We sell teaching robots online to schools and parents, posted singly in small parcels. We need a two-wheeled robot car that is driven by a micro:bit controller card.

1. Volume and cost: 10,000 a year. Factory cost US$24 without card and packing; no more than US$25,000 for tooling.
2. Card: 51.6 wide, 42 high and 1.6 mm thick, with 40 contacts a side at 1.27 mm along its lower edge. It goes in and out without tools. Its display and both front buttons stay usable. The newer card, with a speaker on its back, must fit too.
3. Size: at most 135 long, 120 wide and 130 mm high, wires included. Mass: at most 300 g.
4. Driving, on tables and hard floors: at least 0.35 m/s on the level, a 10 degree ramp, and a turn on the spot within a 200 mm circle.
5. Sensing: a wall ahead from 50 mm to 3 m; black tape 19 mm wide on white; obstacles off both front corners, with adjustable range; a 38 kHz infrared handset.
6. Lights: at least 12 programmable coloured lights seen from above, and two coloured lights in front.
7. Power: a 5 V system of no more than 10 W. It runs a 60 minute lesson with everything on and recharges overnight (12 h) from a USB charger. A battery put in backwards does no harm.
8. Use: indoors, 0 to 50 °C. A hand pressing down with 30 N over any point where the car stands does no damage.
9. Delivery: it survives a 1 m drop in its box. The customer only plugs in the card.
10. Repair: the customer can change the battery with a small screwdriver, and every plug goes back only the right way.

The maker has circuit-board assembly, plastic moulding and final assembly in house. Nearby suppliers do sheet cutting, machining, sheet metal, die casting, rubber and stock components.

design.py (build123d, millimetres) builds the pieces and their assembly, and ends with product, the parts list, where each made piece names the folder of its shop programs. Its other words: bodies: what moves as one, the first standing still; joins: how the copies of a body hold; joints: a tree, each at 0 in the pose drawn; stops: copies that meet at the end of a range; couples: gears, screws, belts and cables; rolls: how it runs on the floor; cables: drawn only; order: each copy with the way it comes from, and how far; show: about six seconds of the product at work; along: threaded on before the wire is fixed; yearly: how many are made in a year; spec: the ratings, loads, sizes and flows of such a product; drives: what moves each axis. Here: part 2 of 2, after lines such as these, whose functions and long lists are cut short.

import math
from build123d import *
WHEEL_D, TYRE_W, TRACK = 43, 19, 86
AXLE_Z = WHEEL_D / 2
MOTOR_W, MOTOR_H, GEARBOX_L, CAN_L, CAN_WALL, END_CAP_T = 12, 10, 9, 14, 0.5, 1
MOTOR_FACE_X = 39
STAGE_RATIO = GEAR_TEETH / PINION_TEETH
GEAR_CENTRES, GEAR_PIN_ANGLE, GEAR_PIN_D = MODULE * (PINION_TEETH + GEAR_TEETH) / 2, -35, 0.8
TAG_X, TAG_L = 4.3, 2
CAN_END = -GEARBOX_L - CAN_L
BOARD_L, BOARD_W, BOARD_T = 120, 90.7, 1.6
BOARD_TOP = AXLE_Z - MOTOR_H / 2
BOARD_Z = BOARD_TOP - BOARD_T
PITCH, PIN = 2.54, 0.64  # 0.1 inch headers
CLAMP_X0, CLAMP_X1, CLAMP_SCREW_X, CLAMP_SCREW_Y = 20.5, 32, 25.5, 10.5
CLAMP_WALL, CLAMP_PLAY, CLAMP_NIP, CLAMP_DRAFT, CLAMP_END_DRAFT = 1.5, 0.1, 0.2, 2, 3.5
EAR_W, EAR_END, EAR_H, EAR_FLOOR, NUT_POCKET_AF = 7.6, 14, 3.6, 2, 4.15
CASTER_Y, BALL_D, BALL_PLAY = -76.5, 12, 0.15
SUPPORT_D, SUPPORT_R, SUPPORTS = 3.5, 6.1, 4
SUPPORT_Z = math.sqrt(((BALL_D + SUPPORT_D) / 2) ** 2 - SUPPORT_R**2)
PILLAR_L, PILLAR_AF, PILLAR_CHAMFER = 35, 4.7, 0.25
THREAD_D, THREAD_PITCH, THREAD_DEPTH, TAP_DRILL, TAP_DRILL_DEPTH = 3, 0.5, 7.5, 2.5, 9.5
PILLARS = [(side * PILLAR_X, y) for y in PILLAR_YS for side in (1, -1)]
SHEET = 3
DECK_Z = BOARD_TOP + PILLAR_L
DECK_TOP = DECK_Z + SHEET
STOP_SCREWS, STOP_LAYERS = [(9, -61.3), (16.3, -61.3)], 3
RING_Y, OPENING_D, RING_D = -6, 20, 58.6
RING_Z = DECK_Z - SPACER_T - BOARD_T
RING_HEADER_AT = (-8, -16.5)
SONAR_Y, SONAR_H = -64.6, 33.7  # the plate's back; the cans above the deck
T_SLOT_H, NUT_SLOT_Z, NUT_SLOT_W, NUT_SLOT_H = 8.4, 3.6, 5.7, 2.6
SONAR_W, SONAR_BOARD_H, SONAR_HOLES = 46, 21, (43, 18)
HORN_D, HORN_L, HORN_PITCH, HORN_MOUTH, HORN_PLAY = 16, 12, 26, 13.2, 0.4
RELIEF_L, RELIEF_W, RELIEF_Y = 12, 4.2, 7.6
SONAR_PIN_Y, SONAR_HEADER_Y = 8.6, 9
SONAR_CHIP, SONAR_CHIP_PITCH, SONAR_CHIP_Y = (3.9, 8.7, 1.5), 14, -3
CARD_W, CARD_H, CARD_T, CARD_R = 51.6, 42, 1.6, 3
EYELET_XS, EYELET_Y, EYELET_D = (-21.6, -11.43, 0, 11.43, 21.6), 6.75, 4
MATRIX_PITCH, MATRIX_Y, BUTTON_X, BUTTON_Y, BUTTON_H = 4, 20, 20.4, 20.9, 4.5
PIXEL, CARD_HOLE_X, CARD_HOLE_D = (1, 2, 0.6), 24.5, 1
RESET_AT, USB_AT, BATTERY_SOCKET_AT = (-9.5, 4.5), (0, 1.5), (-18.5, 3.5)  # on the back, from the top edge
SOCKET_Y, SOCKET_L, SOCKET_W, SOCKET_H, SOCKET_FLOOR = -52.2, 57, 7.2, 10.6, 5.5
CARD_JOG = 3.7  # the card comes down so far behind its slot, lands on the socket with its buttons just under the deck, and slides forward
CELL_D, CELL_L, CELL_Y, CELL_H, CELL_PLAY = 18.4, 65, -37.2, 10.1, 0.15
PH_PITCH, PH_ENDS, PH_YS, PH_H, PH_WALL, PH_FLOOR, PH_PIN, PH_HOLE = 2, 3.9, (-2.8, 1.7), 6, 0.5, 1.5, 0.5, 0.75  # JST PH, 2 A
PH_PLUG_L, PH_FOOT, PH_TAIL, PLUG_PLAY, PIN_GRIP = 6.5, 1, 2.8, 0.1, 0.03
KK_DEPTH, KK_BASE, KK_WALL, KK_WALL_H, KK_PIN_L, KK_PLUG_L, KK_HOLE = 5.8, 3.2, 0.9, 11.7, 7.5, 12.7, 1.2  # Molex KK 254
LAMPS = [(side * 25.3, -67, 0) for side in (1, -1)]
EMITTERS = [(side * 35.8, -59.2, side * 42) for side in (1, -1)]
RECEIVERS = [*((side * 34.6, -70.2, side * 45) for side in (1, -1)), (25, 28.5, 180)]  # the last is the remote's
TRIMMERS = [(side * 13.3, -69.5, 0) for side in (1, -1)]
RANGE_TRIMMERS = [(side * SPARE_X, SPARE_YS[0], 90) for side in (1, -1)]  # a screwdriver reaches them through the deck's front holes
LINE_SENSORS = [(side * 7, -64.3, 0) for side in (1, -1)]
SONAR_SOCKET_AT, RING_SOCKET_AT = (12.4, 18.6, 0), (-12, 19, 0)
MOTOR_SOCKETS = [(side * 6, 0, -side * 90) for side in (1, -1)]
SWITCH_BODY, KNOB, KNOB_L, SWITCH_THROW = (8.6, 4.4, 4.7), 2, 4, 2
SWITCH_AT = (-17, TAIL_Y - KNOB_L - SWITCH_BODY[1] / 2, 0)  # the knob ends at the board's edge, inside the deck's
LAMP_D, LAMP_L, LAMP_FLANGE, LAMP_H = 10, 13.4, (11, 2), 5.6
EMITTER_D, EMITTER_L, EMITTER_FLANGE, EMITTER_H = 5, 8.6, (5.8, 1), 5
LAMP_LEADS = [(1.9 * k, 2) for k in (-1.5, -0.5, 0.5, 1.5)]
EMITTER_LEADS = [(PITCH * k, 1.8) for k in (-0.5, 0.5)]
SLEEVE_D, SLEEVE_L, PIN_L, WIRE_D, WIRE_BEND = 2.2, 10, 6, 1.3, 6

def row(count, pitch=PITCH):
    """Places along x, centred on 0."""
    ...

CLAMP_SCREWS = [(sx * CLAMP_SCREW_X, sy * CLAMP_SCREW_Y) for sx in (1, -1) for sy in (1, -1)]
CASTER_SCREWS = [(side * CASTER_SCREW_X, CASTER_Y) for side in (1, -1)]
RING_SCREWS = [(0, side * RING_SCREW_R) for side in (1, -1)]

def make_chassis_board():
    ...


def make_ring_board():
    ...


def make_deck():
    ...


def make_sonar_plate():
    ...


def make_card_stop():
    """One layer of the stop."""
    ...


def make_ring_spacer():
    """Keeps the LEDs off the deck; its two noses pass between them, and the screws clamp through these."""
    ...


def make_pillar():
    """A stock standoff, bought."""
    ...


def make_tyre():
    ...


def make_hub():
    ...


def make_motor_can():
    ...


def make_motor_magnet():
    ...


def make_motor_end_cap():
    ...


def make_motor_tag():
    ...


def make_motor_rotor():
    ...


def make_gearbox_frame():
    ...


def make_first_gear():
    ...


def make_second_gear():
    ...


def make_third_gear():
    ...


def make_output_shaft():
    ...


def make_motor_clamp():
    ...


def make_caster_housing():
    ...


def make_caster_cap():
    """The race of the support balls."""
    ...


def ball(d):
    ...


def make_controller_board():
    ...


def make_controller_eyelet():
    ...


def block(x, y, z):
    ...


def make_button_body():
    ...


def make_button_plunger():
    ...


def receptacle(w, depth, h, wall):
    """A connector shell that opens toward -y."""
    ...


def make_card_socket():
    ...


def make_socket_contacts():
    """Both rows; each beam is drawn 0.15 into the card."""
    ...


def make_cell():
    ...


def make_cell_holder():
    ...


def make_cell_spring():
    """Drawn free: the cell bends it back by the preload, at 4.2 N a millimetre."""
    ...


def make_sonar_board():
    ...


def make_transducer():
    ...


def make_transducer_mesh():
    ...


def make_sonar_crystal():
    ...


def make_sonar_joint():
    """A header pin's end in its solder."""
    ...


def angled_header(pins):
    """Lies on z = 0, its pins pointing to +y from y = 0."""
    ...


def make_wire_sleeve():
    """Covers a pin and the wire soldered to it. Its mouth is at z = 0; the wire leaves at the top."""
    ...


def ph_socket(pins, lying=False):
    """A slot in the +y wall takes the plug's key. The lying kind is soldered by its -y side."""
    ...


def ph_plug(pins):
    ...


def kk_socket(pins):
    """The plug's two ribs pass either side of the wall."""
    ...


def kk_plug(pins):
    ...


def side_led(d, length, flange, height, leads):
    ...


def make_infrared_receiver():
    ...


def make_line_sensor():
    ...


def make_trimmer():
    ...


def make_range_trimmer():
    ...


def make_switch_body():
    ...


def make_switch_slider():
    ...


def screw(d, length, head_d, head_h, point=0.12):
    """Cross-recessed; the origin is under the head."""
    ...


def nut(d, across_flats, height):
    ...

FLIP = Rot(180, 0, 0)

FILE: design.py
MOTORS = [Rot(0, 0, turn) * Plane((MOTOR_FACE_X, 0, AXLE_Z), x_dir=(0, 1, 0), z_dir=(1, 0, 0)).location for turn in (0, 180)]
SPINDLES = [motor * Rot(0, 0, GEAR_PIN_ANGLE) for motor in MOTORS]
GEAR_PINS = [spindle * Pos(GEAR_CENTRES, 0, 0) for spindle in SPINDLES]
WHEELS = [spindle * Pos(0, 0, TRACK / 2 - MOTOR_FACE_X) for spindle in SPINDLES]
CASTER = Pos(0, CASTER_Y, BALL_D / 2)
CARD = Pos(0, SOCKET_Y - CARD_T / 2, BOARD_TOP + SOCKET_FLOOR) * Rot(90, 0, 0)
CARD_BACK = CARD * Pos(0, CARD_H, -CARD_T) * FLIP
BUTTONS = [*(CARD * Pos(side * BUTTON_X, BUTTON_Y) for side in (-1, 1)), CARD_BACK * Pos(*RESET_AT)]
SONAR = Pos(0, SONAR_Y, DECK_TOP + SONAR_H) * Rot(90, 0, 0)
SONAR_BACK = SONAR * Pos(0, 0, -BOARD_T) * Rot(0, 180, 0)
SONAR_HEADER = SONAR_BACK * Pos(0, SONAR_HEADER_Y)
SONAR_SCREWS = GridLocations(*SONAR_HOLES, 2, 2).locations
RING = Pos(0, RING_Y, RING_Z)
RING_HEADER = RING * Plane((*RING_HEADER_AT, PH_YS[0] - PH_FOOT), x_dir=(0, -1, 0), z_dir=(1, 0, 0)).location


def on_board(at):
    return Pos(at[0], at[1], BOARD_TOP) * Rot(0, 0, at[2])


def on_pins(header, pins):
    return [header * Pos(x, 0, PITCH / 2 + 0.1) * Rot(-90, 0, 0) * Rot(0, 0, 180) for x, _ in row(pins)]


WIRE_SLEEVES = on_pins(SONAR_HEADER, 4)
SONAR_PLUG = on_board(SONAR_SOCKET_AT) * Pos(0, 0, KK_BASE)
RING_PLUGS = [socket * Pos(0, 0, PH_FLOOR) for socket in (on_board(RING_SOCKET_AT), RING_HEADER)]
MOTOR_PLUGS = [on_board(at) * Pos(0, 0, PH_FLOOR) for at in MOTOR_SOCKETS]

if __name__ == "__main__":
    pillar, hub, tyre, clamp, card_stop = make_pillar(), make_hub(), make_tyre(), make_motor_clamp(), make_card_stop()
    can, magnet, end_cap, tag, rotor, frame = make_motor_can(), make_motor_magnet(), make_motor_end_cap(), make_motor_tag(), make_motor_rotor(), make_gearbox_frame()
    first, second, third, shaft = make_first_gear(), make_second_gear(), make_third_gear(), make_output_shaft()
    eyelet, pixel, button, plunger = make_controller_eyelet(), block(*PIXEL), make_button_body(), make_button_plunger()
    transducer, mesh, sonar_chip, joint = make_transducer(), make_transducer_mesh(), block(*SONAR_CHIP), make_sonar_joint()
    spring, support = make_cell_spring(), ball(SUPPORT_D)
    lamp = side_led(LAMP_D, LAMP_L, LAMP_FLANGE, LAMP_H, LAMP_LEADS)
    emitter = side_led(EMITTER_D, EMITTER_L, EMITTER_FLANGE, EMITTER_H, EMITTER_LEADS)
    receiver, line_sensor, trimmer, range_trimmer = make_infrared_receiver(), make_line_sensor(), make_trimmer(), make_range_trimmer()
    sleeve, ring_plug, motor_socket, motor_plug = make_wire_sleeve(), ph_plug(3), ph_socket(2), ph_plug(2)
    m3, m2, m1_6, tapping = screw(3, 6, 5.6, 2.4), screw(2, 12, 4, 1.6), screw(1.6, 10, 3.2, 1.3), screw(2.2, 9.5, 4.2, 1.8, 0.8)
    m2_short, m2_long, m2_nut, m1_6_nut = screw(2, 6, 4, 1.6), screw(2, 16, 4, 1.6), nut(2, 4, 1.6), nut(1.6, 3.2, 1.3)
    t_slot = Pos(0, SONAR_Y - SHEET / 2, DECK_Z)
    assembly = Compound(children=[
        Pos(0, 0, BOARD_Z) * make_chassis_board(),  # Chassis board-1
        Pos(0, SOCKET_Y, BOARD_TOP) * make_card_socket(),  # Card socket-1
        Pos(0, SOCKET_Y, BOARD_TOP) * make_socket_contacts(),  # Socket contacts-1
        Pos(0, CELL_Y, BOARD_TOP) * make_cell_holder(),  # Cell holder-1
        *[on_board((0, CELL_Y, turn)) * spring for turn in (0, 180)],  # Cell contact
        Pos(-CELL_L / 2, CELL_Y, BOARD_TOP + CELL_H) * Rot(0, 90, 0) * make_cell(),  # Cell-1
        *[on_board(at) * lamp for at in LAMPS],  # Headlamp
        *[on_board(at) * emitter for at in EMITTERS],  # Infrared emitter
        *[on_board(at) * receiver for at in RECEIVERS[:2]],  # Infrared receiver
        on_board(RECEIVERS[2]) * receiver,  # Remote receiver-1
        *[on_board(at) * trimmer for at in TRIMMERS],  # Trimmer
        *[on_board(at) * range_trimmer for at in RANGE_TRIMMERS],  # Range trimmer
        *[on_board(at) * Pos(0, 0, -BOARD_T) * FLIP * line_sensor for at in LINE_SENSORS],  # Line sensor
        on_board(SWITCH_AT) * make_switch_body(),  # Power switch-1
        on_board(SWITCH_AT) * Pos(SWITCH_THROW / 2, 0) * make_switch_slider(),  # Switch slider-1
        on_board(SONAR_SOCKET_AT) * kk_socket(4),  # Sonar socket-1
        on_board(RING_SOCKET_AT) * ph_socket(3),  # Ring socket-1
        *[on_board(at) * motor_socket for at in MOTOR_SOCKETS],  # Motor socket
        *[motor * can for motor in MOTORS],  # Motor can
        *[motor * Rot(0, 0, turn) * magnet for motor in MOTORS for turn in (0, 180)],  # Motor magnet
        *[motor * end_cap for motor in MOTORS],  # Motor end cap
        *[motor * Rot(0, 0, turn) * tag for motor in MOTORS for turn in (0, 180)],  # Motor tag
        *[motor * frame for motor in MOTORS],  # Gearbox frame
        *[spindle * rotor for spindle in SPINDLES],  # Motor rotor
        *[pin * first for pin in GEAR_PINS],  # First gear
        *[spindle * second for spindle in SPINDLES],  # Second gear
        *[pin * third for pin in GEAR_PINS],  # Third gear
        *[spindle * shaft for spindle in SPINDLES],  # Output shaft
        *[Rot(0, 0, turn) * Pos(CLAMP_SCREW_X, 0, BOARD_TOP + CLAMP_NIP) * clamp for turn in (0, 180)],  # Motor clamp
        *[Pos(x, y, BOARD_Z) * FLIP * m2_short for x, y in CLAMP_SCREWS],  # Clamp screw
        *[Pos(x, y, BOARD_TOP + CLAMP_NIP + EAR_FLOOR) * m2_nut for x, y in CLAMP_SCREWS],  # Clamp nut
        *[wheel * hub for wheel in WHEELS],  # Hub
        *[wheel * tyre for wheel in WHEELS],  # Tyre
        CASTER * make_caster_housing(),  # Caster housing-1
        CASTER * make_caster_cap(),  # Caster cap-1
        CASTER * ball(BALL_D),  # Caster ball-1
        *[CASTER * at * Pos(0, 0, SUPPORT_Z) * support for at in PolarLocations(SUPPORT_R, SUPPORTS, start_angle=45).locations],  # Support ball
        *[Pos(x, y, BOARD_TOP) * tapping for x, y in CASTER_SCREWS],  # Caster screw
        *[Pos(x, y, BOARD_TOP) * pillar for x, y in PILLARS],  # Pillar
        *[Pos(x, y, BOARD_Z) * FLIP * m3 for x, y in PILLARS],  # Pillar screw
        *[Pos(x, y, DECK_TOP) * m3 for x, y in PILLARS],  # Pillar screw
        Pos(0, 0, DECK_Z) * make_deck(),  # Deck-1
        *[Pos(0, 0, DECK_TOP + k * SHEET) * card_stop for k in range(STOP_LAYERS)],  # Card stop
        *[Pos(x, y, DECK_Z) * FLIP * m2_long for x, y in STOP_SCREWS],  # Stop screw
        *[Pos(x, y, DECK_TOP + STOP_LAYERS * SHEET) * m2_nut for x, y in STOP_SCREWS],  # Stop nut
        RING * make_ring_board(),  # Ring board-1
        RING * Pos(0, 0, BOARD_T) * make_ring_spacer(),  # Ring spacer-1
        RING_HEADER * ph_socket(3, lying=True),  # Ring header-1
        *[RING * Pos(x, y) * FLIP * m2 for x, y in RING_SCREWS],  # Ring screw
        *[Pos(x, RING_Y + y, DECK_TOP) * m2_nut for x, y in RING_SCREWS],  # Ring nut
        Pos(0, SONAR_Y, DECK_TOP) * Rot(90, 0, 0) * make_sonar_plate(),  # Sonar plate-1
        t_slot * FLIP * screw(3, 10, 6, 1),  # Plate screw-1
        t_slot * Pos(0, 0, SHEET + NUT_SLOT_Z) * Rot(0, 0, 90) * nut(3, 5.5, 2.4),  # Plate nut-1
        SONAR * make_sonar_board(),  # Sonar board-1
        *[SONAR * Pos(x, y) * transducer for x, y in row(2, HORN_PITCH)],  # Sonar transducer
        *[SONAR * Pos(x, y) * Rot(0, 0, 45) * mesh for x, y in row(2, HORN_PITCH)],  # Transducer mesh
        SONAR * Pos(0, -RELIEF_Y) * make_sonar_crystal(),  # Sonar crystal-1
        *[SONAR_BACK * Pos(x, SONAR_CHIP_Y) * sonar_chip for x, _ in row(3, SONAR_CHIP_PITCH)],  # Sonar chip
        SONAR_HEADER * angled_header(4),  # Sonar header-1
        *[SONAR * Pos(x, SONAR_PIN_Y) * joint for x, _ in row(4)],  # Sonar solder joint
        *[SONAR * at * Pos(0, 0, SHEET) * m1_6 for at in SONAR_SCREWS],  # Sonar screw
        *[SONAR_BACK * at * m1_6_nut for at in SONAR_SCREWS],  # Sonar nut
        *[at * sleeve for at in WIRE_SLEEVES],  # Wire sleeve
        SONAR_PLUG * kk_plug(4),  # Sonar plug-1
        *[at * ring_plug for at in RING_PLUGS],  # Ring plug
        *[at * motor_plug for at in MOTOR_PLUGS],  # Motor plug
        CARD * make_controller_board(),  # Controller board-1
        *[CARD * Pos(x, EYELET_Y) * eyelet for x in EYELET_XS],  # Controller eyelet
        *[CARD * Pos(0, MATRIX_Y) * at * pixel for at in GridLocations(MATRIX_PITCH, MATRIX_PITCH, 5, 5).locations],  # Display LED
        *[at * button for at in BUTTONS],  # Controller button
        *[at * plunger for at in BUTTONS],  # Button plunger
        CARD_BACK * Pos(*USB_AT) * receptacle(7.5, 5.4, 2.6, 0.3),  # Controller USB socket-1
        CARD_BACK * Pos(*BATTERY_SOCKET_AT) * receptacle(7.9, 6, 4.8, 0.7),  # Controller battery socket-1
    ])


def copies(name, count, first=1):
    return [f"{name}-{k}" for k in range(first, first + count)]


def made(folder, material, finish, **more):
    return {"folder": folder, "material": material, "finish": finish, **more}


def bought(name, material, finish, grams, **more):
    return {"bought": name, "material": material, "finish": finish, "grams": grams, **more}


def put(names, way, travel):
    return {"put": [names] if isinstance(names, str) else names, "from": list(way), "travel": travel}


def xyz(place):
    return [round(v, 3) for v in place.position]


def hinge(name, body, place):
    return {"name": name, "type": "hinge", "on": "frame", "moves": body, "at": xyz(place), "axis": [1, 0, 0]}


def wire(d, colour, *through):
    return {"d": d, "finish": f"{colour} plastic", "through": [["frame", list(at), list(way)] for at, way in through]}


UP, DOWN, AHEAD, BACK = (0, 0, 1), (0, 0, -1), (0, -1, 0), (0, 1, 0)
SIDES = {"left": 1, "right": 2}
GEARMOTOR = "N20 brushed DC gear motor 5 V 200 rpm, 50:1 spur gears"
MICROBIT, HC_SR04 = "BBC micro:bit controller 3.3 V", f"HC-SR04 ultrasonic module 5 V 15 mA, {SONAR_W} x {SONAR_BOARD_H} size, mounting pattern {SONAR_HOLES[0]} x {SONAR_HOLES[1]}"
SOCKET, HOLDER, SWITCH = "micro:bit card-edge socket 2 x 40, 1.27 pitch, upright", "18650 cell holder Keystone 1042, surface mount", "slide switch SK12D07 0.5 A"
SMOKE = "#403e44 smoked plastic"
TRAIN = [("wheel", "Output shaft"), ("third gear", "Third gear"), ("second gear", "Second gear"), ("first gear", "First gear"), ("rotor", "Motor rotor")]
PILLAR_THREADS = [{"male": False, "d": THREAD_D, "pitch": THREAD_PITCH, "from": [0, 0, z0], "to": [0, 0, z1]} for z0, z1 in ((0, THREAD_DEPTH), (PILLAR_L, PILLAR_L - THREAD_DEPTH))]
CONTROLLER = ["Controller board-1", *copies("Controller eyelet", 5), *copies("Display LED", 25), *copies("Controller button", 3), *copies("Button plunger", 3), "Controller USB socket-1", "Controller battery socket-1"]
SONAR_MODULE = ["Sonar board-1", *copies("Sonar transducer", 2), *copies("Transducer mesh", 2), "Sonar crystal-1", *copies("Sonar chip", 3), "Sonar header-1", *copies("Sonar solder joint", 4)]
SOLDERED = [*copies("Headlamp", 2), *copies("Infrared emitter", 2), *copies("Infrared receiver", 2), "Remote receiver-1", *copies("Trimmer", 2), *copies("Range trimmer", 2), "Sonar socket-1", "Ring socket-1", *copies("Motor socket", 2)]
PLUGGED = {"Sonar plug-1": "Sonar socket-1", "Ring plug-1": "Ring socket-1", "Ring plug-2": "Ring header-1", **dict(zip(copies("Motor plug", 2), copies("Motor socket", 2)))}


def gearmotor(n):
    return [f"{name}-{n}" for name in ("Motor can", "Motor end cap", "Gearbox frame", *dict(TRAIN).values())] + copies("Motor magnet", 2, 2 * n - 1) + copies("Motor tag", 2, 2 * n - 1)


def sonar_jumper(k, colour):
    """Up from the sonar, back over the controller as a ribbon, and through the deck to its socket."""
    start, end, lane = xyz(WIRE_SLEEVES[k] * Pos(0, 0, SLEEVE_L)), xyz(SONAR_PLUG * Pos(*row(4)[k], KK_PLUG_L)), (1.5 - k) * (WIRE_D + 0.05)
    return wire(WIRE_D, colour,
                (start, UP),
                ((start[0], start[1] + 4.5, start[2] + 4.2), BACK),
                ((3 + 0.8 * lane, -48.5, 104.3 + 0.7 * lane), (0.4, 0.65, -0.68)),
                ((11.5 + 0.6 * lane, -34, 92.5 + 0.9 * lane), (0.4, 0.72, -0.55)),
                ((18.5 + 0.6 * lane, -19 + 0.5 * lane, 80.5 + 0.7 * lane), (0.25, 0.65, -0.7)),
                ((19.5 + 0.2 * lane, -10 + lane, 66.5 + 0.2 * lane), (-0.3, 0.4, -0.85)),
                ((7 - 0.2 * lane, -7 + lane, DECK_TOP + 2.3 + 0.2 * lane), (-0.9, 0, -0.43)),
                ((-2.5, -6.5 + lane, RING_Z + 1.5), (-0.35, 0.1, -0.93)),
                ((1.5 + lane, 2.5, RING_Z - 7.5), (0.6, 0.8, -0.2)),
                ((end[0], end[1] - WIRE_BEND, end[2] + WIRE_BEND), BACK),
                (end, DOWN))


def ring_jumper(k, colour):
    """A loop of 100 mm and more, which lets the deck be lifted aside."""
    (end, start), lane = (xyz(plug * Pos(*row(3, PH_PITCH)[k], PH_PLUG_L)) for plug in RING_PLUGS), (1 - k) * (WIRE_D + 0.3)
    return wire(WIRE_D, colour,
                (start, (1, 0, 0)),
                ((19 - lane, -13, 39.5), (0, 1, -0.3)),
                ((8, -6 - lane, 35), (-1, 0, -0.1)),
                ((-14, -8 - lane, 34), (-1, 0, 0)),
                ((-23 - lane, 1, 34), BACK),
                ((end[0] - 3, 11.5, end[2] + WIRE_BEND + 2.5), (0.6, 0.8, 0)),
                (end, DOWN))


def motor_lead(n, k, colour):
    """From a tag, up in a loop and down into the motor's plug."""
    side, end = (1, -1)[n], xyz(MOTOR_PLUGS[n] * Pos(*row(2, PH_PITCH)[k], PH_PLUG_L))
    x, y = MOTOR_FACE_X + CAN_END - END_CAP_T - TAG_L, math.copysign(TAG_X, end[1])
    return wire(0.9, colour,
                ((side * x, y, AXLE_Z), (-side, 0, 0)),
                ((side * (x - 3), y, AXLE_Z + 3), UP),
                ((side * (x - 3), 1.3 * y, end[2] + 3), UP),
                (((side * (x - 3) + end[0]) / 2, (1.3 * y + end[1]) / 2, end[2] + 6.1), (end[0] - side * (x - 3), end[1] - 1.3 * y, 0)),
                ((end[0], end[1], end[2] + 3), DOWN),
                (end, DOWN))


product = {
    "name": "Micro:bit two-wheeled robot car",
    "yearly": 10000,
    "pieces": {
        "Chassis board": made("chassis_board", "FR4", "black plastic"),
        "Ring board": made("ring_board", "FR4", "black plastic"),
        "Deck": made("deck", "acrylic", SMOKE),
        "Sonar plate": made("sonar_plate", "acrylic", SMOKE),
        "Ring spacer": made("ring_spacer", "acrylic", SMOKE),
        "Card stop": made("card_stop", "acrylic", SMOKE),
        "Pillar": bought("hexagon standoff M3 x 35, female at both ends", "brass C360", "brass", 4.6, threads=PILLAR_THREADS),
        "Hub": made("hub", "ABS", "#f2c818 plastic"),
        "Tyre": made("tyre", "rubber NR", "black rubber"),
        "Motor clamp": made("motor_clamp", "ABS", "white plastic"),
        "Caster housing": made("caster_housing", "acetal (POM)", "white plastic"),
        "Caster cap": made("caster_cap", "acetal (POM)", "white plastic"),
        "Caster ball": {"bought": f"BALL {BALL_D}"},
        "Support ball": {"bought": f"BALL {SUPPORT_D}"},
        "Motor can": bought(GEARMOTOR, "steel DC01", "zinc steel", 2.2),
        "Motor magnet": bought(GEARMOTOR, "ferrite", "dark grey plastic", 0.5),
        "Motor end cap": bought(GEARMOTOR, "PA6", "black plastic", 0.2),
        "Motor tag": bought(GEARMOTOR, "brass C260", "chrome", 0.006),
        "Motor rotor": bought(GEARMOTOR, "copper", "copper", 2.2),
        "Gearbox frame": bought(GEARMOTOR, "brass C260", "brass", 2.6),
        "First gear": bought(GEARMOTOR, "steel C45", "steel", 0.15),
        "Second gear": bought(GEARMOTOR, "steel C45", "steel", 0.15),
        "Third gear": bought(GEARMOTOR, "steel C45", "steel", 0.2),
        "Output shaft": bought(GEARMOTOR, "steel C45", "steel", 0.9),
        "Card socket": bought(SOCKET, "PBT-GF30", "#34373b plastic", 3.9),
        "Socket contacts": bought(SOCKET, "phosphor bronze", "chrome", 1.3, flexible=True),
        "Cell holder": bought(HOLDER, "PA6", "#2b2b2b plastic", 8),
        "Cell contact": bought(HOLDER, "stainless spring steel 301", "brass", 0.4, flexible=True),
        "Cell": bought("18650 lithium-ion cell 3.7 V 2.2 Ah", "steel DC01", "#2f74d0 plastic", 45),
        "Headlamp": bought("RGB LED lamp 10 mm, diffused, common anode, 20 mA", "epoxy", "white plastic", 1.2),
        "Infrared emitter": bought("infrared LED IR333C, 5 mm 940 nm 20 mA", "epoxy", "clear", 0.3),
        "Infrared receiver": bought("infrared receiver TSSP58038, fixed gain, 38 kHz 3.3 V", "epoxy", "black plastic", 0.3),
        "Remote receiver": bought("infrared receiver TSOP38238 for remote control, 38 kHz 3.3 V", "epoxy", "black plastic", 0.3),
        "Line sensor": bought("reflective infrared sensor: 3 mm emitter IR204A and phototransistor SFH309 in a black twin holder", "epoxy", "black plastic", 0.5),
        "Trimmer": bought("trimmer potentiometer 3314J 10k", "PA6", "#c4c0ba plastic", 0.1),
        "Range trimmer": bought("trimmer potentiometer TC33X 2k", "stainless steel 304", "steel", 0.04),
        "Power switch": bought(SWITCH, "steel DC01", "zinc steel", 0.4),
        "Switch slider": bought(SWITCH, "acetal (POM)", "black plastic", 0.1),
        "Sonar socket": bought("keyed header KK 254, 4 ways, upright", "PA6", "black plastic", 0.5),
        "Sonar plug": bought("keyed plug KK 254, 4 ways, with crimped contacts", "PA6", "black plastic", 0.7),
        "Ring socket": bought("keyed header JST PH, 3 ways, upright", "PA6", "white plastic", 0.2),
        "Ring header": bought("keyed header JST PH, 3 ways, side entry, surface mount", "PA6", "white plastic", 0.3),
        "Ring plug": bought("keyed plug JST PH, 3 ways, with crimped contacts", "PA6", "white plastic", 0.2),
        "Motor socket": bought("keyed header JST PH, 2 ways, upright", "PA6", "white plastic", 0.15),
        "Motor plug": bought("keyed plug JST PH, 2 ways, with crimped contacts", "PA6", "white plastic", 0.15),
        "Wire sleeve": bought("rubber insulating sleeve 2.2 x 10, for a soldered wire", "rubber NR", "black rubber", 0.04),
        "Sonar board": bought(HC_SR04, "FR4", "#1d5c8f plastic", 3),
        "Sonar transducer": bought(HC_SR04, "aluminium 1050-H14", "aluminium", 2),
        "Transducer mesh": bought(HC_SR04, "stainless steel 304", "blackened steel", 0.1),
        "Sonar crystal": bought(HC_SR04, "steel DC01", "chrome", 0.5),
        "Sonar chip": bought(HC_SR04, "epoxy", "black plastic", 0.15),
        "Sonar header": bought(HC_SR04, "PBT-GF30", "black plastic", 0.3),
        "Sonar solder joint": bought(HC_SR04, "brass C260", "chrome", 0.01),
        "Controller board": bought(MICROBIT, "FR4", "#26292c plastic", 6.8),
        "Controller eyelet": bought(MICROBIT, "copper", "brass", 0.03),
        "Display LED": bought(MICROBIT, "epoxy", "#ff4040 plastic", 0.004),
        "Controller button": bought(MICROBIT, "stainless steel 304", "steel", 0.25),
        "Button plunger": bought(MICROBIT, "PA6", "black plastic", 0.02),
        "Controller USB socket": bought(MICROBIT, "stainless steel 304", "steel", 0.25),
        "Controller battery socket": bought(MICROBIT, "PA6", "white plastic", 0.25),
        "Pillar screw": {"bought": "ISO7045 M3x6"},
        "Clamp screw": {"bought": "ISO7045 M2x6"},
        "Clamp nut": {"bought": "ISO4032 M2"},
        "Ring screw": {"bought": "ISO7045 M2x12"},
        "Ring nut": {"bought": "ISO4032 M2"},
        "Stop screw": {"bought": "ISO7045 M2x16"},
        "Stop nut": {"bought": "ISO4032 M2"},
        "Sonar screw": {"bought": "ISO7045 M1.6x10"},
        "Sonar nut": {"bought": "ISO4032 M1.6"},
        "Caster screw": {"bought": "TAPPING 2.2x9.5"},
        "Plate screw": bought("flat wafer-head screw M3x10, cross recess", "cold-heading steel C10C", "zinc steel", 0.7, threads=[{"male": True, "d": THREAD_D, "pitch": THREAD_PITCH, "from": [0, 0, 0], "to": [0, 0, -10]}]),
        "Plate nut": {"bought": "ISO4032 M3"},
    },
    "bodies": {
        "frame": ["Chassis board-1"],
        **{f"{side} wheel": [f"Output shaft-{n}", f"Hub-{n}", f"Tyre-{n}"] for side, n in SIDES.items()},
        **{f"{side} {body}": [f"{piece}-{n}"] for side, n in SIDES.items() for body, piece in TRAIN[1:]},
        "caster ball": ["Caster ball-1"],
        "slider": ["Switch slider-1"],
    },
    "joins": [
        *[[copy, "Chassis board-1", "solder"] for copy in (*SOLDERED, *copies("Line sensor", 2), *copies("Cell contact", 2), "Socket contacts-1", "Power switch-1")],
        ["Ring header-1", "Ring board-1", "solder"],
        ["Cell-1", "Cell holder-1", "snap"],
        ["Controller board-1", "Socket contacts-1", "clamp"],
        # The hub grips the shaft by its crush ribs; the tyre is stretched over the hub, its bead in the groove
        *[[f"Hub-{n}", f"{other}-{n}", "press"] for n in SIDES.values() for other in ("Output shaft", "Tyre")],
        # Each sleeve is stretched over its pin, to which the wire is soldered
        *[[sleeve, "Sonar header-1", "press"] for sleeve in copies("Wire sleeve", 4)],
        # The plugs hold by their contacts' springs and pull off by hand
        *[[plug, socket, "press"] for plug, socket in PLUGGED.items()],
        *[[f"Clamp nut-{k}", f"Motor clamp-{(k + 1) // 2}", "press"] for k in range(1, 5)],
    ],
    "joints": [
        *[hinge(f"{side} {body}", f"{side} {body}", (GEAR_PINS if k % 2 else SPINDLES)[n - 1]) for side, n in SIDES.items() for k, (body, _) in enumerate(TRAIN)],
        {"name": "caster", "type": "ball", "on": "frame", "moves": "caster ball", "at": xyz(CASTER), "axis": [0, 0, 1]},
        {"name": "power", "type": "slide", "on": "frame", "moves": "slider", "at": xyz(on_board(SWITCH_AT)), "axis": [1, 0, 0], "range": [-SWITCH_THROW, 0]},
    ],
    "stops": [{"joint": "power", "at": at, "between": ["Switch slider-1", "Power switch-1"]} for at in (-SWITCH_THROW, 0)],
    "couples": [
        {"follows": f"{side} {fast}", "drive": f"{side} {slow}", "ratio": -STAGE_RATIO, "between": [f"{pinion}-{n}", f"{wheel}-{n}"]}
        for side, n in SIDES.items() for (slow, wheel), (fast, pinion) in zip(TRAIN, TRAIN[1:])
    ],
    # Peak is the stall torque and speed the free speed, both at 5 V.
    "drives": [{"joint": f"{side} wheel", "by": [f"Gearbox frame-{n}", f"Output shaft-{n}"], "rated": 0.012, "peak": 0.04, "speed": 1200, "brake": False} for side, n in SIDES.items()],
    "rolls": {"along": list(AHEAD), "wheels": [*([f"{side} wheel", f"Tyre-{n}"] for side, n in SIDES.items()), ["caster.lean", "Caster ball-1"]]},
    # Rails: the cell gives 3.0 to 4.2 V through a 5 A resetting fuse, a MOSFET that shuts on a reversed cell, its protection (4.8 A) and the power switch's MOSFET.
    #   5 V, 2 A from the TPS61230 boost converter (5 A switch, 7 A coil), for which a cell at 3.0 V gives 4.2 A. All loads together take 1.15 A, or 2.2 A of that cell:
    #   motors 0.6, ring 0.3, lamps, sonar and emitters 0.1, the 3.3 V regulator 0.15. A short opens the cell's protection or the USB's fuse.
    #   3.3 V, 0.3 A from that regulator: logic, sensors, buzzer, and the controller behind a diode, so that its own USB can't feed the car.
    #   USB (5 V, 1.6 A at most, behind a 1.75 A resetting fuse) takes over while it is plugged in; 0.25 A of that charges the cell.
    # Each motor (0.3 A stalled): one TB6612 bridge (1.2 A), set by the PCA9685; two leads to a keyed plug (2 A).
    # Sonar (15 mA): four wires from a keyed plug, orange 5 V, yellow trigger (pin 14), red echo (pin 15, divided down), brown ground.
    # Ring (18 WS2812C of 5 mA a colour, 0.3 A all white): three wires between keyed plugs, red 5 V, orange data (pin 8, through a buffer), brown ground.
    # On the board's own tracks: line sensors to pins 12 and 13, obstacle receivers 2 and 1, remote 16, buzzer 0. Pins 5 and 11 are left to the controller's buttons.
    #   The PCA9685's channel 3 switches the obstacle emitters; a trimmer sets each from 0 to 12 mA: 0.1 mA sees a white wall at 0.1 m, 1 mA at 0.3 m, and more is for dark things.
    "cables": [
        *[sonar_jumper(k, colour) for k, colour in enumerate(("#f08a24", "#f0d028", "#d83030", "#7a5238"))],
        *[ring_jumper(k, colour) for k, colour in enumerate(("#d83030", "#f08a24", "#7a5238"))],
        *[motor_lead(n, k, colour) for n in range(2) for k, colour in enumerate(("red", "black"))],
    ],
    "order": [
        put("Chassis board-1", UP, 10),
        put(["Card socket-1", "Socket contacts-1"], UP, 15),
        put(["Cell holder-1", *copies("Cell contact", 2)], UP, 20),
        put(SOLDERED, UP, 15),
        put(["Power switch-1", "Switch slider-1"], UP, 15),
        put(copies("Line sensor", 2), DOWN, 10),
        # Each clamp takes its nuts, lies on its back for the motor, and meets the board by its pegs
        *[step for side, n in SIDES.items() for step in (
            {"group": f"{side} drive", "steps": [put(f"Motor clamp-{n}", UP, 10), put(copies("Clamp nut", 2, 2 * n - 1), UP, 15), put(gearmotor(n), DOWN, 15)]},
            put(f"@{side} drive", UP, 20),
            put(copies("Clamp screw", 2, 2 * n - 1), DOWN, 15))],
        put(copies("Motor plug", 2), UP, 15),
        {"group": "caster", "steps": [put("Caster housing-1", UP, 10), put("Caster ball-1", UP, 20), put(copies("Support ball", SUPPORTS), UP, 10), put("Caster cap-1", UP, 10)]},
        put("@caster", DOWN, 15),
        put(copies("Caster screw", 2), UP, 15),
        *[step for (side, n), out in zip(SIDES.items(), ((1, 0, 0), (-1, 0, 0))) for step in (
            {"group": f"{side} wheel", "steps": [put(f"Hub-{n}", out, 10), put(f"Tyre-{n}", out, 25)]},
            put(f"@{side} wheel", out, 25))],
        put(copies("Pillar", 4), UP, 10),
        put(copies("Pillar screw", 4), DOWN, 10),
        put("Cell-1", UP, 25),
        {"group": "sonar", "steps": [put("Sonar plate-1", UP, 10), put(SONAR_MODULE, BACK, 20), put(copies("Sonar screw", 4), AHEAD, 15), put(copies("Sonar nut", 4), BACK, 10), put(copies("Wire sleeve", 4), UP, 10)]},
        {"group": "ring", "steps": [put("Ring board-1", UP, 10), put("Ring header-1", DOWN, 10), put("Ring plug-2", (1, 0, 0), 10)]},
        {"group": "deck", "steps": [
            put("Deck-1", UP, 10), *[put(layer, UP, 10) for layer in copies("Card stop", STOP_LAYERS)], put(copies("Stop screw", 2), DOWN, 20), put(copies("Stop nut", 2), UP, 10),
            put("@sonar", UP, 10), put("Plate nut-1", AHEAD, 10), put("Plate screw-1", DOWN, 15),
            put("Ring spacer-1", DOWN, 10), put("@ring", DOWN, 10), put(copies("Ring screw", 2), DOWN, 15), put(copies("Ring nut", 2), UP, 10)]},
        put("@deck", UP, 30),
        put(copies("Pillar screw", 4, 5), UP, 10),
        *[{"put": [plug], "path": [[0, 0, KK_PIN_L + 1.5], [0, 25, 0]]} for plug in ("Ring plug-1", "Sonar plug-1")],  # through the open tail; the sonar's has first been passed down through the deck's opening
        {"put": CONTROLLER, "path": [[0, 0, SOCKET_H - SOCKET_FLOOR + 0.1], [0, CARD_JOG, 0], [0, 0, 35]]},
    ],
    "show": [
        {"light": True, "seconds": 0.5},
        {"move": {"roll": 135}, "seconds": 2},
        {"move": {"roll": -45}, "seconds": 2},
        {"move": {"roll": 0}, "seconds": 1},
        {"move": {"power": -SWITCH_THROW}, "seconds": 0.3},
        {"light": False, "seconds": 0.3},
    ],
    "spec": {"grams": 247, "volts": 5, "watts": 10, "celsius": [0, 50]},
}
